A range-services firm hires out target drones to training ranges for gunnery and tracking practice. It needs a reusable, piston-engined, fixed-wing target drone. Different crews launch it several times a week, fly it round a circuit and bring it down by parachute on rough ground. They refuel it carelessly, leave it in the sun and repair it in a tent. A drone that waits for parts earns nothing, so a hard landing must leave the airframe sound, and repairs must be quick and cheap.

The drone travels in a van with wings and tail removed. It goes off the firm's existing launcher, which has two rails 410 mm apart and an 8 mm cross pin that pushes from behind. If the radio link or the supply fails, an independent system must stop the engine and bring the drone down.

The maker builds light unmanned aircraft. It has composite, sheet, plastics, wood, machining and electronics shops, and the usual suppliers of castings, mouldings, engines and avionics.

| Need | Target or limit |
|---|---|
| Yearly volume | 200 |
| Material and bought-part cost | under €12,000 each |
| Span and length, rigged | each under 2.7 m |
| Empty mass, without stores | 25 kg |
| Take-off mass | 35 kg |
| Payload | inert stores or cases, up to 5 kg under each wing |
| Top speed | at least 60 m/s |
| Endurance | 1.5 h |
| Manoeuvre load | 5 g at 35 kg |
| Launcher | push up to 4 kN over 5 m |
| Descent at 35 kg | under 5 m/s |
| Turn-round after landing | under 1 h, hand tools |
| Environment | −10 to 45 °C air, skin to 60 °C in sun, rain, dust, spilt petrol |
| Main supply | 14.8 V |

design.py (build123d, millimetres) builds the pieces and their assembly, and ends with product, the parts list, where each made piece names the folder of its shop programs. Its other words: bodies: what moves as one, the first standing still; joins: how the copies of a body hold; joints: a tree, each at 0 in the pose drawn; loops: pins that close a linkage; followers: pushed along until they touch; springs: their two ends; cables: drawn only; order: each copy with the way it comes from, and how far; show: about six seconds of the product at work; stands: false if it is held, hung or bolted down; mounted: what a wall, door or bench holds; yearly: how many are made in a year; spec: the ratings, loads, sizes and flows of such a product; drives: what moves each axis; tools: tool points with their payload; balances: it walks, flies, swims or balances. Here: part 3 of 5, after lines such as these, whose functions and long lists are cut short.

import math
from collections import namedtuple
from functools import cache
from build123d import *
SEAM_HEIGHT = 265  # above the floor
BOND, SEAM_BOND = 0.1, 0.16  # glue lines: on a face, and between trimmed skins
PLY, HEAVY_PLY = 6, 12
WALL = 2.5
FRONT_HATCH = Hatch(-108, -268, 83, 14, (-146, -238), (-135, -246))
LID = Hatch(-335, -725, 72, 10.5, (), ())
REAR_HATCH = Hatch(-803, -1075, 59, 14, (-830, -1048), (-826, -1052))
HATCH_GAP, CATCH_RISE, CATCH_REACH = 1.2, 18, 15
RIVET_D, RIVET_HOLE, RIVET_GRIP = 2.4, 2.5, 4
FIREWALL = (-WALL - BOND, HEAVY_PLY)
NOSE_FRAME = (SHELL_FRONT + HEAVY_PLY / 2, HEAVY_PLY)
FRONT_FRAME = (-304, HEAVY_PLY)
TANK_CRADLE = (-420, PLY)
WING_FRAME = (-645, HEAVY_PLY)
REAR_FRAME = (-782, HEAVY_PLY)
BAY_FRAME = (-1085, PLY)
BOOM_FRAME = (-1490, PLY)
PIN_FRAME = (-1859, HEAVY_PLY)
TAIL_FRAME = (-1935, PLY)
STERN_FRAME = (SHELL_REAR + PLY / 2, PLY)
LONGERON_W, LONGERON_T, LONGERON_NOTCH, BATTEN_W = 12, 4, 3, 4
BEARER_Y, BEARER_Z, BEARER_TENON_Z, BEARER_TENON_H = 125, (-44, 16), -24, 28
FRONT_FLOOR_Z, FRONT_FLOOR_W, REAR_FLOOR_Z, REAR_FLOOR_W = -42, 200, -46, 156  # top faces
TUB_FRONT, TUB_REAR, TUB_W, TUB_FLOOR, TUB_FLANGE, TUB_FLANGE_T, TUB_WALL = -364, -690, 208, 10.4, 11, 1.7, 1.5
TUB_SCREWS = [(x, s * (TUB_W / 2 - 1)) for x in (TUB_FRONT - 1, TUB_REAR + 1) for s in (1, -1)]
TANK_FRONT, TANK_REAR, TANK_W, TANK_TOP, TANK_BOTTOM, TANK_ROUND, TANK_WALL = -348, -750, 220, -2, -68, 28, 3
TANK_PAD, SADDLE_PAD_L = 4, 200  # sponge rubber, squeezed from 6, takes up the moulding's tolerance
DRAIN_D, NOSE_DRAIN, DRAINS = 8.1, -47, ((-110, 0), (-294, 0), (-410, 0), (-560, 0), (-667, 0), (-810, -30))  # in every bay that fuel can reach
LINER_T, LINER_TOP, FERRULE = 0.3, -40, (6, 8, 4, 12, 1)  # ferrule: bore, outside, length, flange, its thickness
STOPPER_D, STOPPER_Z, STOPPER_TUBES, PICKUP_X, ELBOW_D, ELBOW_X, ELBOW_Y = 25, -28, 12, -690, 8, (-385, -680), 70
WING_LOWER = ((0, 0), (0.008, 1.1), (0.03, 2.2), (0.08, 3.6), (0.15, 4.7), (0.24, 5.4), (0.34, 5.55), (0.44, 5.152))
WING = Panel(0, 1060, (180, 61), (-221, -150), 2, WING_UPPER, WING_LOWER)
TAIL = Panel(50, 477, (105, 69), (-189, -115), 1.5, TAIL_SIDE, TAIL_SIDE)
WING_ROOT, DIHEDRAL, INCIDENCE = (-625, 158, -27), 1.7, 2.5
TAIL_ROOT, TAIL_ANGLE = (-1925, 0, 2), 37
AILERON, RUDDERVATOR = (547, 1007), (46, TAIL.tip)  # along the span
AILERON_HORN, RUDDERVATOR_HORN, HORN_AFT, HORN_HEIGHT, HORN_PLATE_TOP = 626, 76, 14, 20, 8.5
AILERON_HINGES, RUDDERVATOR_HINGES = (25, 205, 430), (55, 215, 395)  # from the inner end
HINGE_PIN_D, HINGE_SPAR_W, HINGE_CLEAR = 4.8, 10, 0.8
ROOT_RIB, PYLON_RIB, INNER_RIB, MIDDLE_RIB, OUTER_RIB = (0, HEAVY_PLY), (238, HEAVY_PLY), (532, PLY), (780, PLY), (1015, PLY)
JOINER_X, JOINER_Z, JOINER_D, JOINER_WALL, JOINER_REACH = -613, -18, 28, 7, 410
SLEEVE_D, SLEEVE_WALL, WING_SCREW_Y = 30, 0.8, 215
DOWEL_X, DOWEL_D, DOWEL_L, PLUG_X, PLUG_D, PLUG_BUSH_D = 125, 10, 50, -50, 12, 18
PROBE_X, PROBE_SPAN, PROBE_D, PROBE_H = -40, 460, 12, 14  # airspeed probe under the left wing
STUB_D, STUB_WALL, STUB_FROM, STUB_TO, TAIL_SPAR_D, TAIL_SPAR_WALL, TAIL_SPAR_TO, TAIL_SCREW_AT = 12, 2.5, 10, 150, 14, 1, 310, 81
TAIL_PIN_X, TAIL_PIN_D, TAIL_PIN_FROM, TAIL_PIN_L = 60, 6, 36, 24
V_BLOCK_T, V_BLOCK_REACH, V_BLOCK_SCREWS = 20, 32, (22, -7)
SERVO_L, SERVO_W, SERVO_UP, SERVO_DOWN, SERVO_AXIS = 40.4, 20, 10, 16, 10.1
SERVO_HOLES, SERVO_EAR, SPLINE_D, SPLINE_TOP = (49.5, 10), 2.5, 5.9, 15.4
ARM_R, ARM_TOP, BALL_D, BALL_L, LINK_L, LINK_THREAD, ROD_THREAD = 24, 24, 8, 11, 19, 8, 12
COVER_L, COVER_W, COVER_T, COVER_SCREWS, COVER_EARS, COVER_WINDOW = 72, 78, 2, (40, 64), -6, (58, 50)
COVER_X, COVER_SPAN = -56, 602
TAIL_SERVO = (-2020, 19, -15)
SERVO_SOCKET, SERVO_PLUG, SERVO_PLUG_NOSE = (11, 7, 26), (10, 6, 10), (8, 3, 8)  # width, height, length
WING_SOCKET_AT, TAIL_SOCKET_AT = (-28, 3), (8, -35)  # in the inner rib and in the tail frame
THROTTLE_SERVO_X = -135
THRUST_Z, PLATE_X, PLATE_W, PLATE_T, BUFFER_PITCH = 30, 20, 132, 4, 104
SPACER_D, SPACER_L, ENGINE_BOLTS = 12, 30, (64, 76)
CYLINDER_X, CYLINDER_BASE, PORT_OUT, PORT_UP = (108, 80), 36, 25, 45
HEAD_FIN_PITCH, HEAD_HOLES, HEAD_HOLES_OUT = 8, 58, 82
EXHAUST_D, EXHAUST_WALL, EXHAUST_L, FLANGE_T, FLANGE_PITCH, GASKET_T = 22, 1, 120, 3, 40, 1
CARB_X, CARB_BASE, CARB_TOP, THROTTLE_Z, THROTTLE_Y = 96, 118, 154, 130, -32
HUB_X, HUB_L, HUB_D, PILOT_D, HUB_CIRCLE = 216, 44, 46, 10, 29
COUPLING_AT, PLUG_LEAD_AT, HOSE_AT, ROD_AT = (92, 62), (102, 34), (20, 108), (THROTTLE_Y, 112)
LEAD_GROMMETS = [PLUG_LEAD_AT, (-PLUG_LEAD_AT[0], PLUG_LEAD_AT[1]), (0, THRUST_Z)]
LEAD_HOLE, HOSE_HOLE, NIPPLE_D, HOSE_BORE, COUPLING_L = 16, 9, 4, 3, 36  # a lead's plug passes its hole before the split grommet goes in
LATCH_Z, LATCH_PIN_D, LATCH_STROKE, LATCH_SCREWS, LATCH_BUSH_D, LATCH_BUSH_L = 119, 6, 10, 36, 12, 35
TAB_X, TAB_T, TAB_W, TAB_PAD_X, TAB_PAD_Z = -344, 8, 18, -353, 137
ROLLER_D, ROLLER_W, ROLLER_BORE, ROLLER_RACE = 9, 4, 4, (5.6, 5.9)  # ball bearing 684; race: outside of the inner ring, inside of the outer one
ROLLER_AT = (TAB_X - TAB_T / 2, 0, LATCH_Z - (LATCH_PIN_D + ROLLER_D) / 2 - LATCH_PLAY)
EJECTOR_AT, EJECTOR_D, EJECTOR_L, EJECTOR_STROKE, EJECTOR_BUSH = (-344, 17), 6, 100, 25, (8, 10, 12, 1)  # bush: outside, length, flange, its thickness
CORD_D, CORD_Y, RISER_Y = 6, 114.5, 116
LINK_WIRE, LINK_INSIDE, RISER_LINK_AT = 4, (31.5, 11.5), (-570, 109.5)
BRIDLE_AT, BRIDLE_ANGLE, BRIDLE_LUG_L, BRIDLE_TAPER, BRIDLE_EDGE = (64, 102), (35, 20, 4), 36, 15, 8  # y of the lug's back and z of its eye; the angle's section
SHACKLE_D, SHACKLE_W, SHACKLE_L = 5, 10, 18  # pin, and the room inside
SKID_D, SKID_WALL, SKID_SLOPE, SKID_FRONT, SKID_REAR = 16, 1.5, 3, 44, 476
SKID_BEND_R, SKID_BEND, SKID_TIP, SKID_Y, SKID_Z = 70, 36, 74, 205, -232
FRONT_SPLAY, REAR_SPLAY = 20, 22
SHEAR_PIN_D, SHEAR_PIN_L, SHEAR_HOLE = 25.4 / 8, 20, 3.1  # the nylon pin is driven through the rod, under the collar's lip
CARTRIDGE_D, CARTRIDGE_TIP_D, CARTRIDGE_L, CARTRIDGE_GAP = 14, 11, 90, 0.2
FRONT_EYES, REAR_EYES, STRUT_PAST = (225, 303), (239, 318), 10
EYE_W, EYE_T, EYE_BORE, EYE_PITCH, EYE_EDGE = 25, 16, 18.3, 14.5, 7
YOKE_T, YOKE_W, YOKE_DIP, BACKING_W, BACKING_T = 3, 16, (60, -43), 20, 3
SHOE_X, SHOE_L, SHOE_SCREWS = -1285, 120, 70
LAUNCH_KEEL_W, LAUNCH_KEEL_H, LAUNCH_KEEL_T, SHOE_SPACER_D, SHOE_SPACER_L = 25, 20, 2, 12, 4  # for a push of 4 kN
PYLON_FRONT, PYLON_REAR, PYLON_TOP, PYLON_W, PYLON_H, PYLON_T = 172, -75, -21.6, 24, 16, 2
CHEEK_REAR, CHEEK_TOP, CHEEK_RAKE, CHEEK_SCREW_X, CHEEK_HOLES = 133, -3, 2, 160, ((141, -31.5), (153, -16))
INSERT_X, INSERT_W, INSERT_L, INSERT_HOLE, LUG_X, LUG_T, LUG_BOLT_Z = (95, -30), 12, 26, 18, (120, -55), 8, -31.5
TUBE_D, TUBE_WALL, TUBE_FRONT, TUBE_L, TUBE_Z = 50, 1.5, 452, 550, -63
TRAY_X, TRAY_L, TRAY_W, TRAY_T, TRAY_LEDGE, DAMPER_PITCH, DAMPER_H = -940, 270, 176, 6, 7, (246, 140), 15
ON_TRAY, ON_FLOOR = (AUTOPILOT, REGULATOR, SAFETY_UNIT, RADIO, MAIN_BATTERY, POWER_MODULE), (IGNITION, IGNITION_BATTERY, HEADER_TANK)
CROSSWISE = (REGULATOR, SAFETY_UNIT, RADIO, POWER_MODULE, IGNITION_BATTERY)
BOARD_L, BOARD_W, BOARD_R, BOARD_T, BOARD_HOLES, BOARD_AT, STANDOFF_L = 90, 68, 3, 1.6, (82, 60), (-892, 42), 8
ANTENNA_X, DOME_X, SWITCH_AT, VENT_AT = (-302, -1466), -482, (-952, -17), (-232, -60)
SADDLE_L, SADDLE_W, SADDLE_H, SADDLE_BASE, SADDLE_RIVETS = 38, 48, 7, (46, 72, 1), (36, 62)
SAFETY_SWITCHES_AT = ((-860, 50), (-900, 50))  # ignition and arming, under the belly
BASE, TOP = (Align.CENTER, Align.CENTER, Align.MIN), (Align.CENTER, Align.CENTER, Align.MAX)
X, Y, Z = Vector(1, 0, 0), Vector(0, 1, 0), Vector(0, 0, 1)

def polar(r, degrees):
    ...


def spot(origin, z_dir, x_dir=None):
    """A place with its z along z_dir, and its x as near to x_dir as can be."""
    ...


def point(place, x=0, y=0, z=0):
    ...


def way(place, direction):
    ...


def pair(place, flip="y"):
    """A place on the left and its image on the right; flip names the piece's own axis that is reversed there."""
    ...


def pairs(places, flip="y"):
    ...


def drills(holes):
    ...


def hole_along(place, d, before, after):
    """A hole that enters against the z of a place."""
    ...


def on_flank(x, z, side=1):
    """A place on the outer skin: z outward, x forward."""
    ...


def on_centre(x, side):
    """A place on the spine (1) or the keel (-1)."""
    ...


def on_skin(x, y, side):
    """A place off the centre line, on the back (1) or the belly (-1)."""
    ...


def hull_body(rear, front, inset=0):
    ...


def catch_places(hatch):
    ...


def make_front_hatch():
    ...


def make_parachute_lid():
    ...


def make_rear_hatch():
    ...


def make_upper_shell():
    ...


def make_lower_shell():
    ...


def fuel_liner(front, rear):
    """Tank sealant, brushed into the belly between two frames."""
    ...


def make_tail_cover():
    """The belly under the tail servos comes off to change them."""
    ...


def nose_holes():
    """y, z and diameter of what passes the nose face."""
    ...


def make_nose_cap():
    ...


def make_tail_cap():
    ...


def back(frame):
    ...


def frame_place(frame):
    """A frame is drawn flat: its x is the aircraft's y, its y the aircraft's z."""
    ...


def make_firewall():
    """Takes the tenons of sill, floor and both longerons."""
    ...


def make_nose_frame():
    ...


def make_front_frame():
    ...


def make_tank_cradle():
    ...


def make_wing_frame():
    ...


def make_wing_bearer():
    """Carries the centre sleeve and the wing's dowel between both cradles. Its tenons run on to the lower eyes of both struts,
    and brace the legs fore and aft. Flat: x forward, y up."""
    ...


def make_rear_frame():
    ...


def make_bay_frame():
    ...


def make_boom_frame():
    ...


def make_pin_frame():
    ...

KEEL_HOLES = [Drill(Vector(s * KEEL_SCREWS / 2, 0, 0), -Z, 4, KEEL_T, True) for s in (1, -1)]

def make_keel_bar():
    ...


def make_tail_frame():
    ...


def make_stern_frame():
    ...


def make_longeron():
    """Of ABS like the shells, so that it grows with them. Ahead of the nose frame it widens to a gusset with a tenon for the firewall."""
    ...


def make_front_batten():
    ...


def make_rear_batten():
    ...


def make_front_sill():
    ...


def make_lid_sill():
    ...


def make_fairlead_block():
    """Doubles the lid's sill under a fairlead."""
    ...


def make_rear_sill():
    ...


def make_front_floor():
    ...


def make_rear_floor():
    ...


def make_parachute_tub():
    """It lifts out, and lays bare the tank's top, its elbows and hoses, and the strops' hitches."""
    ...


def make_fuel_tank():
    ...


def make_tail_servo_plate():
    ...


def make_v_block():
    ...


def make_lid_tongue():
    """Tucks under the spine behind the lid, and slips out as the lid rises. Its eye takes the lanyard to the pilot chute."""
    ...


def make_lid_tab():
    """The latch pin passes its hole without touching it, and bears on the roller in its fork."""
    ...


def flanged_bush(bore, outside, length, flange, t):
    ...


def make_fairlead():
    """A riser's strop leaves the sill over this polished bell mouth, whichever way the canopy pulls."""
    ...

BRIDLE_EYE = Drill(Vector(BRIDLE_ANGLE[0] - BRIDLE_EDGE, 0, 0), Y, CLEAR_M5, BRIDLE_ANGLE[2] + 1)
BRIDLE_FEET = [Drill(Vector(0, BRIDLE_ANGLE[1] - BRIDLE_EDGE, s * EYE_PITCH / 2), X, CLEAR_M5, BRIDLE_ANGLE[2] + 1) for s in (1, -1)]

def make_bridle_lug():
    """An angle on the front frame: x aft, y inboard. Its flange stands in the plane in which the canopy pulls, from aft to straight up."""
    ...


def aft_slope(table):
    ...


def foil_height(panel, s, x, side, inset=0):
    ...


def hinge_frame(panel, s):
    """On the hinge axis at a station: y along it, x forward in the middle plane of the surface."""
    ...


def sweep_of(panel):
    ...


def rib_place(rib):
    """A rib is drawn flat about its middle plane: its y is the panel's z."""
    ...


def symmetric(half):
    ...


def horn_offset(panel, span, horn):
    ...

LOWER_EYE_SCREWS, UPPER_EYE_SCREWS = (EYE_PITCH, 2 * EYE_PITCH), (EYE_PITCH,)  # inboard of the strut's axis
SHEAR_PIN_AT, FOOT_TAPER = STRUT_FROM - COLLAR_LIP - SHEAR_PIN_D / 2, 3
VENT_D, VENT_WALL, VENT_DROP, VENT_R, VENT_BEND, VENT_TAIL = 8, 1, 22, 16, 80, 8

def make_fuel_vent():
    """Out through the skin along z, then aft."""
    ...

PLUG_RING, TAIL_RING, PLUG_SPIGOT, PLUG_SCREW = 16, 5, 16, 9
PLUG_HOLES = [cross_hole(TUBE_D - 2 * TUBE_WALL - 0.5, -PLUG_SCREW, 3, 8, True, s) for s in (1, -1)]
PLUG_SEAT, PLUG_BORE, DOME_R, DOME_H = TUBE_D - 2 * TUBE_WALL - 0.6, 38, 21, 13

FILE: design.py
def tube_plug(ring, dome):
    with BuildPart() as plug:
        Cylinder(TUBE_D / 2, ring, align=BASE)
        chamfer(plug.edges().sort_by(Axis.Z)[-1], 2)
        Cylinder(PLUG_SEAT / 2, PLUG_SPIGOT, align=TOP)
        chamfer(plug.edges().sort_by(Axis.Z)[0], 0.8)
        if dome:
            with Locations((0, 0, ring + dome - (DOME_R ** 2 + dome ** 2) / (2 * dome))):
                Sphere((DOME_R ** 2 + dome ** 2) / (2 * dome), arc_size1=math.degrees(math.asin((DOME_R ** 2 - dome ** 2) / (DOME_R ** 2 + dome ** 2))), align=None)
        with Locations((0, 0, -PLUG_SPIGOT)):
            Cylinder(PLUG_BORE / 2, PLUG_SPIGOT + ring - 3, align=BASE, mode=Mode.SUBTRACT)
        add(drills(PLUG_HOLES), mode=Mode.SUBTRACT)
    return plug.part


def make_tube_nose():
    return tube_plug(PLUG_RING, DOME_H)


def make_tube_tail():
    return tube_plug(TAIL_RING, 0)


# ---------------------------------------------------------------- bought units

def make_crankcase():
    """The engine's frame: origin on the nose face, x along the crankshaft."""
    rear, middle = PLATE_X + PLATE_T + SPACER_L, sum(CYLINDER_X) / 2
    with BuildPart() as case:
        with BuildSketch():
            Polygon((rear, 0), (HUB_X - 29, 0), (HUB_X - 29, 23), (150, 26), (140, 34), (rear, 34), align=None)
        revolve(axis=Axis.X)
        with BuildSketch(Plane.YZ.offset(rear)):  # mounting lugs
            for sign in (1, -1):
                SlotCenterPoint((0, 0), (ENGINE_BOLTS[0] / 2, sign * ENGINE_BOLTS[1] / 2), 14)
        extrude(amount=9)
        with BuildSketch(Plane.YZ.offset(rear)):
            with GridLocations(*ENGINE_BOLTS, 2, 2):
                Circle(2.5)
        extrude(amount=10, mode=Mode.SUBTRACT)
        for x, side in zip(CYLINDER_X, (1, -1)):  # cylinder decks
            with BuildSketch(Plane.XZ):
                with Locations((x, 0)):
                    RectangleRounded(52, 58, 8)
            extrude(amount=CYLINDER_BASE, dir=Y * side)
        with BuildSketch():  # reed block
            with Locations((CARB_X, 0)):
                RectangleRounded(52, 40, 5)
        extrude(amount=CARB_BASE - THRUST_Z - 6)
        for z, t in ((36, 7), (CARB_BASE - THRUST_Z - 12, 6)):
            with BuildSketch(Plane.XY.offset(z)):
                with Locations((CARB_X, 0)):
                    RectangleRounded(58, 46, 6)
            extrude(amount=t)
        with Locations((CARB_X, 0, CARB_BASE - THRUST_Z)):
            Box(40, 34, 6, align=TOP)
        with BuildSketch():  # ribs of the front bearing housing, and the parting flange
            Polygon((middle, -33), (140, -35), (180, -22), (180, 22), (140, 35), (middle, 33), align=None)
        extrude(amount=2.5, both=True)
        with BuildSketch(Plane.XZ):
            Polygon((70, -40), (142, -40), (180, -22), (180, 22), (125, 42), (70, 30), align=None)
        extrude(amount=3, both=True)
        with Locations(*[(x, 0, -37) for x in (78, 106, 134)]):
            Cylinder(5, 18, rotation=(90, 0, 0))
        with Locations((HUB_X - 38, 0, 27)):  # Hall sensor
            Box(14, 12, 8)
        with Locations(spot((HUB_X - 29, 0, 0), -X)):
            Cylinder(10.03, 45, align=BASE, mode=Mode.SUBTRACT)
    return case.part


def make_cylinder():
    """z outward from the crankcase, y up."""
    with BuildPart() as cylinder:
        with BuildSketch():
            RectangleRounded(52, 58, 8)
        extrude(amount=7)
        Cylinder(25, 72, align=BASE)
        for k in range(9):  # barrel fins
            with BuildSketch(Plane.XY.offset(14 + 6 * k)):
                RectangleRounded(min(68 + 5 * k, 90), min(66 + 4 * k, 84), 26)
            extrude(amount=2.2)
        with BuildSketch(Plane.XY.offset(68)):
            RectangleRounded(90, 80, 20)
        extrude(amount=4)
        for k in range(-4, 5):  # head fins
            with BuildSketch(Plane.XZ.offset(HEAD_FIN_PITCH * k - 1.2)):
                with Locations((0, 69)):
                    RectangleRounded(88 - 0.8 * k * k, 50 - 0.7 * k * k, 7)
                with Locations((0, 70)):
                    Rectangle(100, 40, align=(Align.CENTER, Align.MAX), mode=Mode.SUBTRACT)
            extrude(amount=2.4)
        with BuildSketch(Plane.XZ.offset(-HEAD_FIN_PITCH * 4)):  # two holes in the top fin
            with Locations((0, HEAD_HOLES_OUT)):
                with GridLocations(HEAD_HOLES, 0, 2, 1):
                    Circle(2.5)
        extrude(amount=2, both=True, mode=Mode.SUBTRACT)
        with Locations((0, 0, 78)):
            Cylinder(13, 30, align=BASE, mode=Mode.SUBTRACT)
            Cylinder(12, 8, align=TOP)
        with BuildSketch(Plane.XZ.offset(-PORT_UP)):  # exhaust port
            with Locations((0, PORT_OUT)):
                SlotOverall(FLANGE_PITCH + 16, 28)
        extrude(amount=26)
        with BuildSketch(Plane.XZ.offset(-PORT_UP)):
            with Locations((0, PORT_OUT)):
                Circle(EXHAUST_D / 2 - EXHAUST_WALL)
                with GridLocations(FLANGE_PITCH, 0, 2, 1):
                    Circle(2.5)
        extrude(amount=13, mode=Mode.SUBTRACT)
    return cylinder.part


def make_plug_cap():
    with BuildPart() as cap:
        with BuildSketch():
            RegularPolygon(8, 6)
        extrude(amount=7)
        Cylinder(7, 32, align=BASE)
        fillet(cap.edges().sort_by(Axis.Z)[-1], 3)
        with Locations(spot((0, 0, 23), -X)):
            Cylinder(5.5, 22, align=BASE)
    return cap.part


def make_carburettor():
    height, shaft = CARB_TOP - CARB_BASE, THROTTLE_Z - CARB_BASE
    with BuildPart() as carb:
        with BuildSketch():
            RectangleRounded(36, 34, 4)
        extrude(amount=height)
        with BuildSketch(Plane.YZ.offset(17)):  # diaphragm cover
            with Locations((0, height / 2)):
                RectangleRounded(36, 32, 9)
        extrude(amount=6)
        with Locations(spot((23, 0, height / 2), X)):
            Cone(12, 9, 4, align=BASE)
            with GridLocations(26, 22, 2, 2):
                Cylinder(2.5, 2, align=BASE)
        with Locations(spot((0, 17, height / 2), Y)):  # pump cover and fuel nipple
            Cylinder(13, 5, align=BASE)
        with Locations((6, 19.5, height / 2)):
            Cylinder(2, 22, align=BASE)
        with Locations(*[spot((13, -17, z), -Y) for z in (8, 28)]):  # mixture needles
            Cylinder(1.8, 6, align=BASE)
        Cylinder(11, 3 * height, mode=Mode.SUBTRACT)
        with Locations((0, 0, shaft)):
            Cylinder(2.55, 35, rotation=(90, 0, 0), mode=Mode.SUBTRACT)
    return carb.part


def make_throttle_lever():
    """Shaft along z, with the butterfly half open and the lever along x."""
    face = -THROTTLE_Y - BALL_L / 2
    with BuildPart() as lever:
        with Locations((0, 0, -16)):
            Cylinder(2.5, face + 16, align=BASE)
        with Locations(Rot(0, 0, 45)):
            Cylinder(10.5, 1, rotation=(90, 0, 0))
        with BuildSketch(Plane.XY.offset(face)):
            SlotCenterPoint((ARM_R / 2, 0), (ARM_R, 0), 8)
            with Locations((ARM_R, 0)):
                Circle(1.5, mode=Mode.SUBTRACT)
        extrude(amount=-2.5)
    return lever.part


def make_intake_elbow():
    """Up from the carburettor, then aft."""
    centre = Vector(-30, 0, 1)
    places = [Plane((0, 0, 0), z_dir=Z), *(Plane(centre + Vector(p.X, 0, p.Y) * 30, x_dir=Y, z_dir=(-p.Y, 0, p.X)) for p in (polar(1, a) for a in (25, 50, 75))),
              Plane((-48, 0, 31), x_dir=Y, z_dir=-X), Plane((-70, 0, 29), x_dir=Y, z_dir=-X)]
    places[0] = Plane((0, 0, 0), x_dir=Y, z_dir=Z)
    with BuildPart() as elbow:
        for wall, mode in ((0, Mode.ADD), (2.5, Mode.SUBTRACT)):
            add(Solid.make_loft([Wire.make_circle(r - wall, p) for r, p in zip((16, 16, 16.5, 17.5, 20, 22), places)]), mode=mode)
    return elbow.part


def make_crankshaft():
    """The nose of the crankshaft with the propeller hub; the hub's face is z = 0."""
    with BuildPart() as shaft:
        Cylinder(HUB_D / 2, 28, align=TOP)
        with Locations((0, 0, -15)):
            Cylinder(HUB_D / 2, 2)
            Cylinder(HUB_D / 2, 2, mode=Mode.SUBTRACT)
            Cylinder(HUB_D / 2 - 1.5, 2)
        Cylinder(10, 73, align=TOP)
        Cylinder(PILOT_D / 2, HUB_L + 10, align=BASE)
        with PolarLocations(HUB_CIRCLE / 2, 6):
            Cylinder(2.5, 13, align=TOP, mode=Mode.SUBTRACT)
    return shaft.part


def make_servo_case():
    """Ears on z = 0, output along z."""
    with BuildPart() as case:
        with BuildSketch(Plane.XY.offset(-SERVO_DOWN)):
            with Locations((-SERVO_AXIS, 0)):
                RectangleRounded(SERVO_L, SERVO_W, 1)
        extrude(amount=SERVO_DOWN + SERVO_UP)
        with BuildSketch():
            with Locations((-SERVO_AXIS, 0)):
                RectangleRounded(54.5, SERVO_W - 2, 1.6)
                with GridLocations(*SERVO_HOLES, 2, 2):
                    Circle(1.6, mode=Mode.SUBTRACT)
        extrude(amount=SERVO_EAR)
        with Locations((0, 0, SERVO_UP)):
            Cylinder(6.5, 1.6, align=BASE)
            Cylinder(SPLINE_D / 2 + 0.03, 12, mode=Mode.SUBTRACT)
    return case.part


def make_servo_output():
    with BuildPart() as output:
        with Locations((0, 0, SPLINE_TOP)):
            Cylinder(SPLINE_D / 2, SPLINE_TOP - SERVO_UP + 5.9, align=TOP)
            Cylinder(1.5, 5, align=TOP, mode=Mode.SUBTRACT)
    return output.part


def make_servo_arm():
    with BuildPart() as arm:
        with BuildSketch(Plane.XY.offset(ARM_TOP)):
            SlotCenterPoint((ARM_R / 2, 0), (ARM_R, 0), 7)
            with Locations((ARM_R, 0)):
                Circle(1.5, mode=Mode.SUBTRACT)
        extrude(amount=-3)
        with Locations((0, 0, ARM_TOP)):
            Cylinder(4.5, ARM_TOP - SERVO_UP - 2.1, align=TOP)
        Cylinder(SPLINE_D / 2, SPLINE_TOP, align=BASE, mode=Mode.SUBTRACT)
        Hole(1.6)
    return arm.part


def make_link_ball():
    with BuildPart() as ball:
        Sphere(BALL_D / 2)
        Cylinder(2.2, BALL_L)
        Hole(1.55)
    return ball.part


def make_ball_link():
    """The eye lies about z, the shank along x."""
    with BuildPart() as link:
        with BuildSketch():
            Polygon((4.3, 0), (LINK_L, 0), (LINK_L, 2.75), (9, 2.75), (4.3, 1.2), align=None)
        revolve(axis=Axis.X)
        Cylinder(5.5, 2.6)
        Sphere(BALL_D / 2 + 0.03, mode=Mode.SUBTRACT)
        with Locations(spot((LINK_L, 0, 0), -X)):
            Cylinder(1.5, LINK_THREAD + 1.5, align=BASE, mode=Mode.SUBTRACT)
    return link.part


def hinge_point(fork):
    """Half of a pinned hinge point: the pin along y, the shank along x."""
    out, length = (1, HINGE_CLEAR + HINGE_SPAR_W + 3) if fork else (-1, 20)
    with BuildPart() as half:
        with Locations(spot((out * 2.6, 0, 0), X * out)):
            Cylinder(HINGE_PIN_D / 2, length - 2.6, align=BASE)
        with BuildSketch(Plane.XZ):
            Circle(1.8)
            with Locations((out * 1.5, 0)):
                Rectangle(3, 2.2)
        extrude(amount=1.5 if fork else 0.55, both=True)
        if fork:
            Box(4.4, 1.2, 5, mode=Mode.SUBTRACT)
        Cylinder(0.6 if fork else 0.63, 3, rotation=(90, 0, 0), mode=Mode.ADD if fork else Mode.SUBTRACT)
    return half.part


def hinge_leaf(outer):
    """A leaf of a hatch hinge, 24 long: the pin along x."""
    with BuildPart() as leaf:
        with BuildSketch(Plane.XY.offset(-1.2)):
            with Locations((0, 7.5)):
                RectangleRounded(24, 10.6, 1.5)
            with Locations((-7, 9), (7, 9)):
                Circle(RIVET_HOLE / 2, mode=Mode.SUBTRACT)
        extrude(amount=-1)
        for x, length in ((-8, 7.8), (8, 7.8)) if outer else ((0, 8),):
            with Locations((x, 0, 0)):
                Cylinder(1.7, length, rotation=(0, 90, 0))
                with Locations((0, 1.7, -1.7)):
                    Box(length - 2 * outer, 3.4, 1)
        Cylinder(0.75 if outer else 0.78, 23, rotation=(0, 90, 0), mode=Mode.ADD if outer else Mode.SUBTRACT)
    return leaf.part


def make_catch_bush():
    with BuildPart() as bush:
        with Locations((0, 0, 0.1)):
            Cone(6, 5.2, 0.9, align=BASE)
            Cylinder(4, 8, align=TOP)
        Hole(2.53)
    return bush.part


def make_catch_stud():
    with BuildPart() as stud:
        with Locations((0, 0, 1.05)):
            Cylinder(3.8, 1, align=BASE)
            Cylinder(2.5, CATCH_REACH + 1.45, align=TOP)
            with Locations((0, 0, 1)):
                Box(8, 1, 1.4, mode=Mode.SUBTRACT)
        with Locations((0, 0, -CATCH_REACH - 0.4)):
            Box(4, 3, 1.8, align=TOP)  # flats for the cam
        with Locations((0, 0, -CATCH_REACH + 7)):
            Cylinder(1.25, 12, align=TOP, mode=Mode.SUBTRACT)
    return stud.part


def make_catch_cam():
    """It points down the flank (y), under the sill."""
    with BuildPart() as cam:
        with BuildSketch(Plane.XY.offset(-CATCH_REACH - 0.4)):
            SlotCenterPoint((0, 12), (0, 24), 8)
            Rectangle(4.04, 3.04, mode=Mode.SUBTRACT)
        extrude(amount=-2)
    return cam.part


def make_latch_case():
    """The flange lies on z = 0; the pin passes the frame along -z."""
    with BuildPart() as case:
        with BuildSketch():
            RectangleRounded(LATCH_SCREWS + 10, 16, 3)
            with GridLocations(LATCH_SCREWS, 0, 2, 1):
                Circle(1.6, mode=Mode.SUBTRACT)
        extrude(amount=2.5)
        Box(22, 16, 32, align=BASE)
        with Locations((0, 0, LATCH_STROKE + 0.1)):
            Cylinder(LATCH_PIN_D / 2 + 0.03, 60, align=TOP, mode=Mode.SUBTRACT)
    return case.part


def make_latch_pin():
    with BuildPart() as pin:
        Cylinder(LATCH_PIN_D / 2, FRONT_FRAME[0] - TAB_X + TAB_T, align=TOP)
        chamfer(pin.edges().sort_by(Axis.Z)[0], 0.5)
    return pin.part


def make_parachute_pack():
    length = TUB_FRONT - TUB_REAR - 16
    with BuildPart() as pack:
        with BuildSketch(Plane.YZ.offset(TUB_REAR + 8)) as section:
            Polygon(*[(y, z) for z, y in symmetric([(TUB_FLOOR + TUB_WALL, 96), (88, 99), (124, 52)])], align=None)
            fillet(section.vertices(), 22)
        extrude(amount=length)
        fillet(pack.edges().group_by(Axis.X)[0] + pack.edges().group_by(Axis.X)[-1], 18)
    return pack.part


def make_riser_link():
    """An oval link along x; its nut closes the gap in the side toward y."""
    straight, r, gap = (LINK_INSIDE[0] - LINK_INSIDE[1]) / 2, (LINK_INSIDE[1] + LINK_WIRE) / 2, 3
    with BuildPart() as link:
        with BuildLine():
            Line((gap, r), (straight, r))
            CenterArc((straight, 0), r, 90, -180)
            Line((straight, -r), (-straight, -r))
            CenterArc((-straight, 0), r, -90, -180)
            Line((-straight, r), (-gap, r))
        with BuildSketch(Plane.YZ.offset(gap)):
            with Locations((r, 0)):
                Circle(LINK_WIRE / 2)
        sweep()
        with BuildSketch(Plane.YZ):
            with Locations((r, 0)):
                RegularPolygon(3, 6, major_radius=False)
        extrude(amount=2 * gap, both=True)
    return link.part


def make_shackle():
    """The pin lies along z, the bow along x."""
    r = (SHACKLE_W + SHACKLE_D) / 2
    crown = SHACKLE_L + SHACKLE_D - r
    with BuildPart() as bow:
        with BuildLine(Plane.XZ):
            Line((0, r), (crown, r))
            CenterArc((crown, 0), r, 90, -180)
            Line((crown, -r), (0, -r))
        with BuildSketch(Plane.YZ):
            with Locations((0, r)):
                Circle(SHACKLE_D / 2 - 0.1)
        sweep()
        with Locations((0, 0, r), (0, 0, -r)):
            Cylinder(SHACKLE_D, SHACKLE_D)
        Hole(SHACKLE_D / 2)
    return bow.part


def make_shackle_pin():
    reach = SHACKLE_W / 2 + SHACKLE_D
    with BuildPart() as pin:
        Cylinder(SHACKLE_D / 2, 2 * reach)
        with Locations((0, 0, reach)):
            Cylinder(4, 1.5, align=BASE)
        with Locations((0, 0, reach + 4)):  # thumb piece, with a hole for locking wire
            Cylinder(3.8, 2.5, rotation=(90, 0, 0))
            Cylinder(1, 2.5, rotation=(90, 0, 0), mode=Mode.SUBTRACT)
    return pin.part


def make_crush_cartridge():
    """It crushes from its thin end, between two end plates."""
    with BuildPart() as cartridge:
        Cone(CARTRIDGE_D / 2 - 0.1, CARTRIDGE_TIP_D / 2, CARTRIDGE_L, align=BASE)
        with Locations((0, 0, 1), (0, 0, CARTRIDGE_L - 1)):
            Cylinder(CARTRIDGE_D / 2, 2)
    return cartridge.part


def servo_connector(socket):
    """They meet on z = 0; one corner of the plug's nose is its key. The latch is left off"""
    width, height, length = SERVO_PLUG_NOSE
    play = 0.06 * socket
    with BuildPart() as half:
        Box(*(SERVO_SOCKET if socket else SERVO_PLUG), align=TOP if socket else BASE)
        with BuildSketch() as nose:
            Rectangle(width + play, height + play)
            chamfer(nose.vertices().sort_by(Axis((0, 0, 0), (1, 1, 0)))[-1], 1)
        extrude(amount=-length - socket, mode=Mode.SUBTRACT if socket else Mode.ADD)
    return half.part


def make_tank_pad():
    with BuildPart() as pad:
        with BuildSketch():
            RectangleRounded(TANK_W + 2 * TANK_PAD, TANK_TOP - TANK_BOTTOM + 2 * TANK_PAD, TANK_ROUND + TANK_PAD)
            RectangleRounded(TANK_W, TANK_TOP - TANK_BOTTOM, TANK_ROUND, mode=Mode.SUBTRACT)
        extrude(amount=PLY)
    return pad.part


def bush(outside, bore, length):
    with BuildPart() as piece:
        Cylinder(outside / 2, length, align=BASE)
        Hole(bore / 2)
    return piece.part


TEE_BODY, TEE_NIPPLE = 10, 12


def make_vent_tee():
    """Its spigot is bonded into the vent pipe along -z; one nipple points along z, the other along -x."""
    with BuildPart() as tee:
        Cylinder(VENT_D / 2, TEE_BODY, align=BASE)
        Cylinder(VENT_D / 2 - VENT_WALL - 0.05, 10, align=TOP)
        Cylinder(NIPPLE_D / 2, TEE_BODY + TEE_NIPPLE, align=BASE)
        with Locations(spot((0, 0, TEE_BODY / 2), -X)):
            Cylinder(NIPPLE_D / 2, VENT_D / 2 + TEE_NIPPLE, align=BASE)
            Cylinder(HOSE_BORE / 2 - 0.2, VENT_D / 2 + TEE_NIPPLE, align=BASE, mode=Mode.SUBTRACT)
        Hole(HOSE_BORE / 2)
    return tee.part


def make_tank_stopper():
    """Bung with a feed and a filler tube, swollen behind the wall by its screw. z points out of the tank."""
    with BuildPart() as stopper:
        Cylinder(STOPPER_D / 2 + 2.5, 2, align=BASE)
        Cylinder(STOPPER_D / 2, 12, align=TOP)
        with Locations((0, 0, -TANK_WALL - 3)):
            Cylinder(STOPPER_D / 2 + 1, 5)
        with Locations((0, 0, -18)):
            with GridLocations(STOPPER_TUBES, 0, 2, 1):
                Cylinder(2, 28, align=BASE)
                Cylinder(1.5, 28, align=BASE, mode=Mode.SUBTRACT)
    return stopper.part


def make_fuel_pickup():
    """A weight on the end of the feed hose; it lies on a flat, its nipple along z."""
    with BuildPart() as pickup:
        with BuildSketch():
            RegularPolygon(5, 6, major_radius=False)
        extrude(amount=-24)
        Cylinder(2, 10, align=BASE)
        Hole(1.5)
    return pickup.part


def make_vent_elbow():
    """The bush passes the tank's wall along -z; the nipple points along x."""
    with BuildPart() as elbow:
        Cylinder(6, 8, align=BASE)
        Cylinder(ELBOW_D / 2 + 0.3, 7, align=TOP)
        with Locations(spot((0, 0, 5), X)):
            Cylinder(2, 16, align=BASE)
            Cylinder(1.5, 16, align=BASE, mode=Mode.SUBTRACT)
        with Locations((0, 0, 6.8)):
            Cylinder(1.8, 14, align=TOP, mode=Mode.SUBTRACT)
    return elbow.part


def equipment_box(box):
    length, width, height = box[:3]
    with BuildPart() as case:
        with BuildSketch():
            RectangleRounded(length, width, 4)
        extrude(amount=height)
        chamfer(case.edges().group_by(Axis.Z)[-1], 1)
        with BuildSketch():
            SlotCenterToCenter(length + 10, 10)
            with GridLocations(length + 10, 0, 2, 1):
                Circle(1.7, mode=Mode.SUBTRACT)
        extrude(amount=2)
        with Locations((0, 0, height)):
            with GridLocations(length / 3.5, 0, 3, 1):
                Box(9, 12, 4, align=BASE)
    return case.part


def make_spine_antenna():
    with BuildPart() as antenna:
        for z, length, width in ((0, 44, 15), (4, 38, 12), (7, 22, 5)):
            with BuildSketch(Plane.XY.offset(z + 0.1)):
                Ellipse(length / 2, width / 2)
        loft()
        with Locations((6, 0, 1)):
            Cylinder(2.3, 6, align=TOP)
    return antenna.part


def saddle_skin(lift):
    """The hull under the saddle antenna, in the antenna's frame."""
    return ANTENNAS[1].inverse() * hull_body(ANTENNA_X[1] - 50, ANTENNA_X[1] + 50, -lift)


def make_saddle_base():
    """A thin plate that is sold flat, and is drawn down onto the spine by its four rivets."""
    with BuildPart() as base:
        with BuildSketch():
            RectangleRounded(*SADDLE_BASE[:2], 5)
        extrude(amount=20, both=True)
        add(saddle_skin(BOND + SADDLE_BASE[2]), mode=Mode.INTERSECT)
        add(saddle_skin(BOND), mode=Mode.SUBTRACT)
        add(drills([hole_along(ANTENNAS[1].inverse() * s, RIVET_HOLE, 1, 4) for s in ANTENNA_RIVETS]), mode=Mode.SUBTRACT)
        with Locations((6, 0)):
            Cylinder(2.5, 10, mode=Mode.SUBTRACT)
    return base.part


def make_saddle_antenna():
    with BuildPart() as antenna:
        with BuildSketch(Plane.YZ):
            with Locations((0, -SADDLE_H)):
                Ellipse(SADDLE_W / 2, 2 * SADDLE_H)
        extrude(amount=SADDLE_L / 2, both=True)
        fillet(antenna.edges().filter_by(GeomType.ELLIPSE), 3)
        add(saddle_skin(BOND + SADDLE_BASE[2] + 0.02), mode=Mode.SUBTRACT)
        with Locations((6, 0, 3)):
            Cylinder(2.3, 8, align=TOP)
    return antenna.part


def make_airspeed_probe():
    """Pitot and static tube on a mast; its sensor stands through the skin, along z."""
    with BuildPart() as probe:
        Cylinder(PROBE_D / 2, PROBE_H, align=BASE)
        Cylinder(15, 2, align=TOP)
        with BuildSketch():
            Ellipse(8, 2.5)
        extrude(amount=-45)
        with Locations(spot((-10, 0, -45), X)):
            Cylinder(3, 80, align=BASE)
            with Locations((0, 0, 80)):
                Cone(3, 1.5, 6, align=BASE)
                Cylinder(1, 30, mode=Mode.SUBTRACT)
            with Locations((0, 0, 56)):
                Cylinder(0.5, 7, rotation=(90, 0, 0), mode=Mode.SUBTRACT)
    return probe.part


def make_belly_antenna():
    with BuildPart() as dome:
        with BuildSketch(Plane.XZ):
            with BuildLine():
                Polyline((0, 67), (0, -5), (2.8, -5), (2.8, BOND), (40, BOND), (40, 27))
                RadiusArc((40, 27), (0, 67), -40)
            make_face()
        revolve(axis=Axis.Z)
    return dome.part


def make_fuel_coupling():
    with BuildPart() as coupling:
        with BuildSketch():
            RegularPolygon(11, 6)
        extrude(amount=11.5)
        Cylinder(7.5, 23.5, align=BASE)
        with Locations((0, 8, 16.5)):
            Box(9, 6, 8)
        Cylinder(5, 24, align=TOP)
        Cylinder(NIPPLE_D / 2, COUPLING_L, align=TOP)
        Hole(HOSE_BORE / 2)
    return coupling.part


def grommet(hole, bore):
    with BuildPart() as ring:
        Cylinder(hole / 2 + 2.5, 3, align=BASE)
        fillet(ring.edges().sort_by(Axis.Z)[-1], 1.5)
        Cylinder(hole / 2 + 0.3, 8, align=TOP)
        Hole(bore / 2)
    return ring.part


def wing_connector(socket):
    """Mates as the wing goes home; z points to the tip. The plug floats in a rubber bush, and the cones lead it in from 2 off."""
    with BuildPart() as half:
        if socket:
            with Locations((0, 0, -1)):
                Cylinder(PLUG_D / 2, 24, align=TOP)
                Cylinder(4.1, 10, align=TOP, mode=Mode.SUBTRACT)
                Cone(4.1, 5.1, 1.5, align=TOP, mode=Mode.SUBTRACT)
        else:
            Cylinder(PLUG_D / 2, 16, align=BASE)
            Cylinder(4, 10, align=TOP)
            chamfer(half.edges().sort_by(Axis.Z)[0], 1)
    return half.part


SWITCH_CASE, SWITCH_BUSH, SWITCH_PIVOT, SWITCH_LUG_PITCH, SWITCH_LUG_L, SWITCH_THROW = (13.2, 12.2, 9.7), 9, 6.9, (4.7, 4.8), 4.2, 12.5


def make_main_switch():
    """The case bears on the inside of the skin, at z = 0."""
    with BuildPart() as switch:
        Box(*SWITCH_CASE, align=TOP)
        Cylinder(3, SWITCH_BUSH, align=BASE)
        with Locations((0, 0, SWITCH_PIVOT - 2.4)):
            Cylinder(2.2, SWITCH_BUSH, align=BASE, mode=Mode.SUBTRACT)
        with Locations((0, 0, -SWITCH_CASE[2])):
            with GridLocations(*SWITCH_LUG_PITCH, 3, 2):
                Box(0.8, 2, SWITCH_LUG_L, align=TOP)
    return switch.part


def make_switch_lever():
    with BuildPart() as lever:
        Sphere(2.16)
        Cone(1, 1.5, 12.6, align=BASE)
        with Locations((0, 0, 12.6)):  # the knob is pulled out before the lever will move
            Cylinder(2.3, 8, align=TOP)
        fillet(lever.edges().sort_by(Axis.Z)[-1], 1)
    return lever.part


def rubber_buffer(d, height, thread, stud, two_studs=False):
    """Stud below z = 0; a second one or a tapped hole in the top."""
    with BuildPart() as buffer:
        Cylinder(d / 2, height, align=BASE)
        Cylinder(thread / 2, stud, align=TOP)
        with Locations((0, 0, height)):
            if two_studs:
                Cylinder(thread / 2, stud, align=BASE)
            else:
                Cylinder(thread / 2, thread, align=TOP, mode=Mode.SUBTRACT)
    return buffer.part


def make_standoff():
    with BuildPart() as standoff:
        with BuildSketch():
            RegularPolygon(2.75, 6, major_radius=False)
        extrude(amount=STANDOFF_L)
        Cylinder(1.5, 6, align=TOP)
        with Locations((0, 0, STANDOFF_L)):
            Cylinder(1.5, 6, align=TOP, mode=Mode.SUBTRACT)
    return standoff.part


# ---------------------------------------------------------------- fasteners

CAP_HEADS = {3: (5.5, 2.5), 4: (7, 3), 5: (8.5, 4), 6: (10, 5)}  # ISO 4762: head, key
BUTTON_HEADS = {2.5: (4.7, 1.3, 1.5), 3: (5.7, 1.65, 2), 4: (7.6, 2.2, 2.5), 5: (9.5, 2.75, 3)}  # ISO 7380: head, height, key
PAN_HEADS = {2.9: (5.5, 2.4)}
LOCK_NUTS = {3: (5.5, 2.4, 4), 4: (7, 3.2, 5), 5: (8, 4.7, 6.2), 6: (10, 5.2, 7)}  # ISO 10511: flats, hexagon, height
PLAIN_NUTS = {3: (5.5, 1.5), 4: (7, 3.2), 6: (10, 3.2), 10: (16, 5)}  # ISO 4035, M4 ISO 4032: flats, height
WASHERS = {3: (3.2, 7, 0.5), 4: (4.3, 9, 0.8), 5: (5.3, 10, 1), 6: (6.4, 12, 1.6)}  # ISO 7089: bore, outside, thickness
SERRATED_WASHERS = {5: (5.3, 9, 0.6), 6: (6.4, 10, 0.7)}  # pressed flat, without their teeth


def cap_screw(d, length):
    head, key = CAP_HEADS[d]
    with BuildPart() as screw:
        Cylinder(head / 2, d, align=BASE)
        chamfer(screw.edges().sort_by(Axis.Z)[-1], d / 12)
        Cylinder(d / 2, length, align=TOP)
        with BuildSketch(Plane.XY.offset(d)):
            RegularPolygon(key / 2, 6, major_radius=False)
        extrude(amount=-0.55 * d, mode=Mode.SUBTRACT)
    return screw.part


def button_screw(d, length):
    head, height, key = BUTTON_HEADS[d]
    with BuildPart() as screw:
        Cylinder(head / 2, height, align=BASE)
        fillet(screw.edges().sort_by(Axis.Z)[-1], 0.8 * height)
        Cylinder(d / 2, length, align=TOP)
        with BuildSketch(Plane.XY.offset(height)):
            RegularPolygon(key / 2, 6, major_radius=False)
        extrude(amount=-0.6 * height, mode=Mode.SUBTRACT)
    return screw.part


def tapping_screw(d, length):
    head, height = PAN_HEADS[d]
    with BuildPart() as screw:
        Cylinder(head / 2, height, align=BASE)
        fillet(screw.edges().sort_by(Axis.Z)[-1], height / 2)
        Cylinder(d / 2, length, align=TOP)
        chamfer(screw.edges().sort_by(Axis.Z)[0], 0.35 * d)
        with Locations((0, 0, height)):
            Box(head / 2, d / 5, height, mode=Mode.SUBTRACT)
            Box(d / 5, head / 2, height, mode=Mode.SUBTRACT)
    return screw.part


def make_blind_rivet():
    with BuildPart() as rivet:  # as set, in one with its mandrel
        Cone(2.5, 1.6, 1, align=BASE)
        Cylinder(RIVET_D / 2, RIVET_GRIP, align=TOP)
        with Locations((0, 0, -RIVET_GRIP)):
            Cone(1.2, 1.75, RIVET_D, align=TOP)
    return rivet.part


def lock_nut(d):
    flats, hexagon, height = LOCK_NUTS[d]
    with BuildPart() as nut:
        with BuildSketch():
            RegularPolygon(flats / 2, 6, major_radius=False)
        extrude(amount=hexagon)
        Cylinder(0.46 * flats, height, align=BASE)
        Hole(d / 2)
    return nut.part


def plain_nut(d):
    flats, height = PLAIN_NUTS[d]
    with BuildPart() as nut:
        with BuildSketch():
            RegularPolygon(flats / 2, 6, major_radius=False)
        extrude(amount=height)
        Hole(d / 2)
    return nut.part


def washer(d, sizes=WASHERS):
    bore, outside, t = sizes[d]
    with BuildPart() as ring:
        Cylinder(outside / 2, t, align=BASE)
        Hole(bore / 2)
    return ring.part


def make_tee_nut():
    with BuildPart() as nut:
        Cylinder(9.5, 1.3, align=BASE)
        Cylinder(3.85, 7.7, align=TOP)
        Hole(3)
    return nut.part


def dowel(d, length):
    with BuildPart() as pin:
        Cylinder(d / 2, length, align=BASE)
        chamfer(pin.edges().filter_by(GeomType.CIRCLE), d / 10)
    return pin.part


# ---------------------------------------------------------------- places, in the aircraft's frame; left before right

FLIP = Rot(180, 0, 0)
WING_PLACE = Pos(*WING_ROOT) * Rot(DIHEDRAL, 0, 0) * Rot(0, -INCIDENCE, 0)
TAIL_PLACE = Pos(*TAIL_ROOT) * Rot(TAIL_ANGLE, 0, 0)
DOWEL = spot(point(WING_PLACE, DOWEL_X, 0, 2), Y)
WING_PLUG = spot(point(WING_PLACE, PLUG_X, 0, 2), Y)
WING_SCREW = spot((JOINER_X, WING_SCREW_Y, JOINER_Z - SLEEVE_D / 2), -Z)
STUB = TAIL_PLACE * spot((0, STUB_FROM, 0), Y, Z)
TAIL_PIN = TAIL_PLACE * spot((TAIL_PIN_X, TAIL_PIN_FROM, 0), Y, Z)
TAIL_SCREW = TAIL_PLACE * Pos(0, TAIL_SCREW_AT, TAIL_SPAR_D / 2)
AILERON_PLACE, RUDDERVATOR_PLACE = WING_PLACE * hinge_frame(WING, AILERON[0]), TAIL_PLACE * hinge_frame(TAIL, RUDDERVATOR[0])
HINGE_POINTS = [*pairs([AILERON_PLACE * Pos(0, y) for y in AILERON_HINGES]), *pairs([RUDDERVATOR_PLACE * Pos(0, y) for y in RUDDERVATOR_HINGES])]

AILERON_HORN_PLACE = AILERON_PLACE * Pos(-HORN_AFT, horn_offset(WING, AILERON, AILERON_HORN))
TAIL_HORN_PLACE = RUDDERVATOR_PLACE * Pos(-HORN_AFT, horn_offset(TAIL, RUDDERVATOR, RUDDERVATOR_HORN))
HORNS = [*pair(AILERON_HORN_PLACE), *pair(TAIL_HORN_PLACE)]

WING_COVER = spot((COVER_X, COVER_SPAN, foil_height(WING, COVER_SPAN, COVER_X, -1)), (aft_slope(WING_LOWER), -aft_slope(WING_LOWER) * math.tan(sweep_of(WING)), 1))
THROTTLE_COVER = Pos(THROTTLE_SERVO_X, THROTTLE_Y + COVER_EARS + ARM_TOP + BALL_L / 2, FRONT_HATCH.sill + COVER_T) * Rot(0, 0, 180)
PROBE = spot((PROBE_X, PROBE_SPAN, foil_height(WING, PROBE_SPAN, PROBE_X, -1) - BOND), way(WING_COVER, Z))
ON_COVER = spot((SERVO_AXIS, COVER_EARS, SERVO_W / 2 + BOND), Y, X)
TAIL_SERVOS = pair(spot(TAIL_SERVO, Y, X))
SERVOS = [*pair(WING_PLACE * WING_COVER * ON_COVER), *TAIL_SERVOS, THROTTLE_COVER * ON_COVER]  # ailerons, ruddervators, throttle
ARMS = [spot(s.position, way(s, Z), Z * up) for s, up in zip(SERVOS, (-1, -1, 1, 1, 1))]
SERVO_SOCKETS = [*pair(WING_PLACE * spot((WING_SOCKET_AT[0], INNER_RIB[0] + SERVO_SOCKET[2], WING_SOCKET_AT[1]), Y, X)),
                 *pair(spot((TAIL_FRAME[0] - SERVO_SOCKET[2], *TAIL_SOCKET_AT), -X, Y))]  # their mouths
THROTTLE = spot((CARB_X, 0, THROTTLE_Z), -Y, -Z)
ARM_BALLS = [arm * Pos(ARM_R, 0, ARM_TOP + BALL_L / 2) for arm in ARMS]
FAR_BALLS = [*(horn * FLIP * Pos(0, 0, HORN_HEIGHT) for horn in HORNS), THROTTLE * Pos(ARM_R, 0, -THROTTLE_Y)]
LINKAGES = list(zip(ARM_BALLS, FAR_BALLS))
AILERON_BALLS, TAIL_BALLS, THROTTLE_BALLS = LINKAGES[::2]
RODS = [spot((a.position + b.position) / 2, b.position - a.position) for a, b in LINKAGES]
LINKS = [spot(ball.position, other.position - ball.position, way(ball, Z)) * spot((0, 0, 0), X, Z) for a, b in LINKAGES for ball, other in ((a, b), (b, a))]

ENGINE = Pos(0, 0, THRUST_Z)
SHAFT = spot((0, 0, THRUST_Z), X, -Z)
CYLINDERS = [spot((x, side * CYLINDER_BASE, THRUST_Z), Y * side, X * -side) for x, side in zip(CYLINDER_X, (1, -1))]
PORTS = [Pos(x, side * (CYLINDER_BASE + PORT_OUT), THRUST_Z + PORT_UP) for x, side in zip(CYLINDER_X, (1, -1))]
PORT_SCREWS = [port * Pos(s * FLANGE_PITCH / 2, 0, GASKET_T + FLANGE_T) for port in PORTS for s in (1, -1)]
BUFFERS = [spot((0, y, z), X) for y, z, d in nose_holes()[:4]]
ENGINE_LUGS = [spot((0, dy * ENGINE_BOLTS[0] / 2, THRUST_Z + dz * ENGINE_BOLTS[1] / 2), X) for dy in (1, -1) for dz in (1, -1)]

LATCH = spot((FRONT_FRAME[0], 0, LATCH_Z), X, Y)
EJECTOR = Pos(*EJECTOR_AT, TAB_PAD_Z - EJECTOR_D)  # under the plunger's head
SPRING_SEAT = Pos(*EJECTOR_AT, LID.sill + EJECTOR_BUSH[3])
SPRING_FITTED = EJECTOR.position.Z - WASHERS[EJECTOR_D][2] - SPRING_SEAT.position.Z
ROLLER = spot(ROLLER_AT, Y)
FAIRLEADS = pair(Pos(JOINER_X, CORD_Y, LID.sill))
RISER_LINKS = pair(Pos(*RISER_LINK_AT, LID.sill + TUB_FLANGE_T + LINK_WIRE / 2 + 0.04), "x")
BRIDLE_LUG = spot((back(FRONT_FRAME), *BRIDLE_AT), Z, -X)
BRIDLE_BOLTS = [BRIDLE_LUG * spot(h.at - X * HEAVY_PLY, -X, Z) for h in BRIDLE_FEET]  # on the hatch's side of the frame
SHACKLES = pair(BRIDLE_LUG * spot(BRIDLE_EYE.at + Y * BRIDLE_ANGLE[2] / 2, -Y, X))
CATCHES = [*catch_places(FRONT_HATCH), *catch_places(REAR_HATCH)]

STRUT_OFFSET = YOKE_T + EYE_W / 2
STRUT_X = (back(FRONT_FRAME) - STRUT_OFFSET, REAR_FRAME[0] + STRUT_OFFSET)
SKID_PLACE = Pos(STRUT_X[0], SKID_Y, SKID_Z) * Rot(0, -SKID_SLOPE, 0)
LEGS = [Pos(x, SKID_Y, SKID_Z + (x - STRUT_X[0]) * math.tan(math.radians(SKID_SLOPE))) * Rot(splay, 0, 0) for x, splay in zip(STRUT_X, (FRONT_SPLAY, REAR_SPLAY))]
LEG_EYES = (FRONT_EYES, REAR_EYES)
LOWER_EYES, UPPER_EYES = ([leg * Pos(0, 0, eyes[k]) * Rot(0, turn, 0) for leg, eyes, turn in zip(LEGS, LEG_EYES, (0, 180))] for k in (0, 1))
behind = lambda eye, u: eye * spot((STRUT_OFFSET + HEAVY_PLY, -u, 0), X, Y)  # on the hatch's side of the frame
STRUT_BOLTS = [behind(eye, 0) for eye in UPPER_EYES]
EYE_SCREWS = [behind(eyes[k], u) for k in (0, 1) for eyes, screws in ((LOWER_EYES, LOWER_EYE_SCREWS), (UPPER_EYES, UPPER_EYE_SCREWS)) for u in screws]
BACKINGS = [*(behind(eyes[k], u * EYE_PITCH) for k in (0, 1) for eyes, u in ((LOWER_EYES, 1.5), (UPPER_EYES, 0.5))), BRIDLE_BOLTS[1] * Pos(EYE_PITCH / 2, 0)]
SHEAR_PINS = [leg * spot((-SHEAR_PIN_L / 2, 0, SHEAR_PIN_AT), X, Z) for leg in LEGS]
SKID_PINS = [spot(leg.position, Y) for leg in LEGS]
SKID_NOSE = Vector(SKID_FRONT, SKID_BEND_R) + polar(SKID_BEND_R, SKID_BEND - 90) + polar(SKID_TIP, SKID_BEND)
SHOE = on_centre(SHOE_X, -1) * Pos(0, 0, 0.3)  # clamped on its spacers, clear of the skin
LAUNCH_KEEL = SHOE * Pos(0, 0, -SHOE_SPACER_L) * FLIP
SHOE_BOLTS = [SHOE * Pos(s * SHOE_SCREWS / 2, 0, PYLON_T) for s in (1, -1)]

PYLON_SPAN = PYLON_RIB[0] + PYLON_RIB[1] / 2
PYLON = WING_PLACE * Pos(0, PYLON_SPAN, PYLON_TOP)
TUBE = WING_PLACE * spot((TUBE_FRONT - TUBE_L, PYLON_SPAN, TUBE_Z), X, Y)
along_tube = lambda x: TUBE * Pos(0, 0, x - TUBE_FRONT + TUBE_L)
LUG_BOLTS = [along_tube(x) * spot((0, LUG_BOLT_Z - TUBE_Z, 0), X) for x in LUG_X]
CHEEKS = [WING_PLACE * spot((0, PYLON_SPAN + s * (PYLON_W + PYLON_T) / 2, 0), -Y, X) for s in (1, -1)]
CHEEK_SCREWS = [WING_PLACE * spot((CHEEK_SCREW_X, PYLON_SPAN + s * (PYLON_W / 2 + PYLON_T), LUG_BOLT_Z), Y * s) for s in (1, -1)]

ANTENNAS = [on_centre(x, 1) for x in ANTENNA_X]
ANTENNA_RIVETS = [on_skin(ANTENNA_X[1] + dx * SADDLE_RIVETS[0] / 2, dy * SADDLE_RIVETS[1] / 2, 1) * Pos(0, 0, BOND + SADDLE_BASE[2]) for dx in (1, -1) for dy in (1, -1)]
DOME, VENT = on_centre(DOME_X, -1), on_flank(*VENT_AT)
FERRULES = [on_skin(x, y, -1) if y else on_centre(x, -1) for x, y in ((NOSE_DRAIN, 0), *DRAINS)]
VENT_TEE = spot(point(VENT, z=2 - VENT_DROP), way(VENT, -Z), way(VENT, X))
SWITCHES = [on_flank(*SWITCH_AT), *(on_skin(x, y, -1) for x, y in SAFETY_SWITCHES_AT)]  # main, ignition, arming
SWITCH_SEATS = [switch * Pos(0, 0, -WALL - 0.1) for switch in SWITCHES]
KEEL = on_centre((TAIL_FRAME[0] + back(STERN_FRAME)) / 2, -1)
TAIL_COVER_SCREWS = [KEEL * Pos(h.at.X, 0, 0.05) for h in KEEL_HOLES]
PICKUP = spot((PICKUP_X, 0, TANK_BOTTOM + TANK_WALL + 5.16), X, Y)
ELBOWS = [Pos(x, ELBOW_Y, TANK_TOP) * Rot(0, 0, turn) for x, turn in zip(ELBOW_X, (0, 90))]
TRAY_Z = REAR_FLOOR_Z + DAMPER_H + TRAY_T
DAMPERS = [Pos(TRAY_X + dx * DAMPER_PITCH[0] / 2, dy * DAMPER_PITCH[1] / 2, REAR_FLOOR_Z) for dx in (1, -1) for dy in (1, -1)]
BOARD_POSTS = [(BOARD_AT[0] + dx * BOARD_HOLES[0] / 2, BOARD_AT[1] + dy * BOARD_HOLES[1] / 2) for dx in (1, -1) for dy in (1, -1)]
DATUM = Pos(0, 0, SEAM_HEIGHT)


def copies(piece, *places):
    return [DATUM * place * piece for place in places or [Location()]]


def raised(places, z, turn=Location()):
    return [place * Pos(0, 0, z) * turn for place in places]


def stands(box):
    return Pos(box[3], box[4], TRAY_Z if box in ON_TRAY else FRONT_FLOOR_Z) * Rot(0, 0, 90 * (box in CROSSWISE))


if __name__ == "__main__":
    wings, tails = pair(WING_PLACE), pair(TAIL_PLACE)
    ribs = lambda panel, rib: pair(panel * rib_place(rib), "z")
    spars = lambda x: pair(WING_PLACE * spot((x, 0, 0), X, Y), "z")
    covers = [*pair(WING_PLACE * WING_COVER, "x"), THROTTLE_COVER]
    battens = pairs([Pos(0, 0, s * ((LONGERON_T + PLY) / 2 + BOND)) for s in (1, -1)], "z")
    assembly = Compound(children=[
        *copies(make_lower_shell()),  # Lower shell
        *copies(make_upper_shell()),  # Upper shell
        *copies(make_nose_cap()),  # Nose cap
        *copies(make_tail_cap()),  # Tail cap
        *copies(make_tail_cover()),  # Tail cover
        *copies(make_keel_bar(), KEEL * Pos(0, 0, -WALL - BOND)),  # Keel bar
        *copies(button_screw(4, 8), *TAIL_COVER_SCREWS),  # Tail cover screw
        *copies(make_front_hatch()),  # Front hatch
        *copies(make_parachute_lid()),  # Parachute lid
        *copies(make_rear_hatch()),  # Rear hatch
        *copies(make_firewall(), frame_place(FIREWALL)),  # Firewall
        *copies(make_nose_frame(), frame_place(NOSE_FRAME)),  # Nose frame
        *copies(make_front_frame(), frame_place(FRONT_FRAME)),  # Front frame
        *copies(make_tank_cradle(), frame_place(TANK_CRADLE)),  # Tank cradle
        *copies(make_wing_frame(), frame_place(WING_FRAME)),  # Wing frame
        *copies(make_wing_bearer(), *pair(spot((0, BEARER_Y, 0), -Y, X), "z")),  # Wing bearer
        *copies(make_rear_frame(), frame_place(REAR_FRAME)),  # Rear frame
        *copies(make_bay_frame(), frame_place(BAY_FRAME)),  # Bay frame
        *copies(make_boom_frame(), frame_place(BOOM_FRAME)),  # Boom frame
        *copies(make_pin_frame(), frame_place(PIN_FRAME)),  # Pin frame
        *copies(make_tail_frame(), frame_place(TAIL_FRAME)),  # Tail frame
        *copies(make_stern_frame(), frame_place(STERN_FRAME)),  # Stern frame
        *copies(make_longeron(), *pair(Location(), "z")),  # Longeron
        *copies(make_front_batten(), *battens),  # Front batten
        *copies(make_rear_batten(), *battens),  # Rear batten
        *copies(make_front_sill(), Pos(0, 0, FRONT_HATCH.sill - PLY)),  # Front sill
        *copies(make_lid_sill(), Pos(0, 0, LID.sill - PLY)),  # Lid sill
        *copies(make_rear_sill(), Pos(0, 0, REAR_HATCH.sill - PLY)),  # Rear sill
        *copies(make_front_floor(), Pos(0, 0, FRONT_FLOOR_Z - PLY)),  # Front floor
        *copies(make_rear_floor(), Pos(0, 0, REAR_FLOOR_Z - PLY)),  # Rear floor
        *copies(make_tail_servo_plate(), *pair(spot((0, TAIL_SERVO[1] - PLY / 2, TAIL_SERVO[2]), Y, X))),  # Tail servo plate
        *copies(make_v_block(), frame_place((TAIL_FRAME[0] + V_BLOCK_T, V_BLOCK_T))),  # V block
        *copies(washer(4), *[spot((back(TAIL_FRAME), 0, z), -X) for z in V_BLOCK_SCREWS]),  # V block washer
        *copies(cap_screw(4, 16), *[spot((back(TAIL_FRAME) - 0.8, 0, z), -X) for z in V_BLOCK_SCREWS]),  # V block screw
        *copies(fuel_liner(NOSE_FRAME, FRONT_FRAME)),  # Front bay liner
        *copies(fuel_liner(FRONT_FRAME, TANK_CRADLE)),  # Stopper bay liner
        *copies(fuel_liner(TANK_CRADLE, WING_FRAME)),  # Tank bay liner
        *copies(fuel_liner(WING_FRAME, REAR_FRAME)),  # Sump bay liner
        *copies(flanged_bush(*FERRULE), *raised(FERRULES, 2 * BOND)),  # Drain ferrule
        *copies(make_fuel_tank()),  # Fuel tank
        *copies(make_tank_pad(), *[frame_place(frame) * Pos(0, (TANK_TOP + TANK_BOTTOM) / 2, (frame[1] - PLY) / 2) for frame in (TANK_CRADLE, WING_FRAME)]),  # Tank pad
        *copies(bush(SLEEVE_D + 2 * TANK_PAD, SLEEVE_D, SADDLE_PAD_L), spot((JOINER_X, -SADDLE_PAD_L / 2, JOINER_Z), Y)),  # Saddle pad
        *copies(make_tank_stopper(), spot((TANK_FRONT, 0, STOPPER_Z), X, Y)),  # Tank stopper
        *copies(make_fuel_pickup(), PICKUP),  # Fuel pickup
        *copies(make_vent_elbow(), *ELBOWS),  # Tank vent elbow
        *copies(make_fuel_vent(), VENT),  # Fuel vent
        *copies(make_vent_tee(), VENT_TEE),  # Vent tee
        *copies(make_fuel_coupling(), *pair(spot((FIREWALL[0], *COUPLING_AT), X, Y), "x")),  # Fuel coupling
        *copies(plain_nut(10), *pair(spot((back(FIREWALL), *COUPLING_AT), -X))),  # Coupling nut
        *copies(grommet(HOSE_HOLE, 6), spot((0, *HOSE_AT), X)),  # Grommet
        *copies(grommet(LEAD_HOLE, 5), *[spot((0, y, z), X) for y, z in LEAD_GROMMETS]),  # Split grommet
        *copies(make_parachute_tub()),  # Parachute tub
        *copies(tapping_screw(2.9, 9.5), *[Pos(x, y, LID.sill + TUB_FLANGE_T) for x, y in TUB_SCREWS]),  # Tub screw
        *copies(make_parachute_pack()),  # Parachute pack
        *copies(make_fairlead(), *FAIRLEADS),  # Fairlead
        *copies(make_fairlead_block(), *pair(FAIRLEADS[0] * Pos(0, 0, -2 * PLY - BOND), "x")),  # Fairlead block
        *copies(make_riser_link(), *RISER_LINKS),  # Riser link
        *copies(make_bridle_lug(), *pair(BRIDLE_LUG, "z")),  # Bridle lug
        *copies(cap_screw(5, 30), *pairs(raised(BRIDLE_BOLTS, BACKING_T))),  # Bridle lug bolt
        *copies(lock_nut(5), *pairs(raised(BRIDLE_BOLTS, -HEAVY_PLY - BRIDLE_ANGLE[2], FLIP))),  # Bridle lug nut
        *copies(make_shackle(), *SHACKLES),  # Shackle
        *copies(make_shackle_pin(), *SHACKLES),  # Shackle pin
        *copies(make_lid_tongue()),  # Lid tongue
        *copies(make_lid_tab()),  # Lid tab
        *copies(dowel(ROLLER_BORE, TAB_W), ROLLER * Pos(0, 0, -TAB_W / 2)),  # Roller axle
        *copies(bush(ROLLER_RACE[0], ROLLER_BORE, ROLLER_W), ROLLER * Pos(0, 0, -ROLLER_W / 2)),  # Roller inner ring
        *copies(bush(ROLLER_D, ROLLER_RACE[1], ROLLER_W), ROLLER * Pos(0, 0, -ROLLER_W / 2)),  # Latch roller
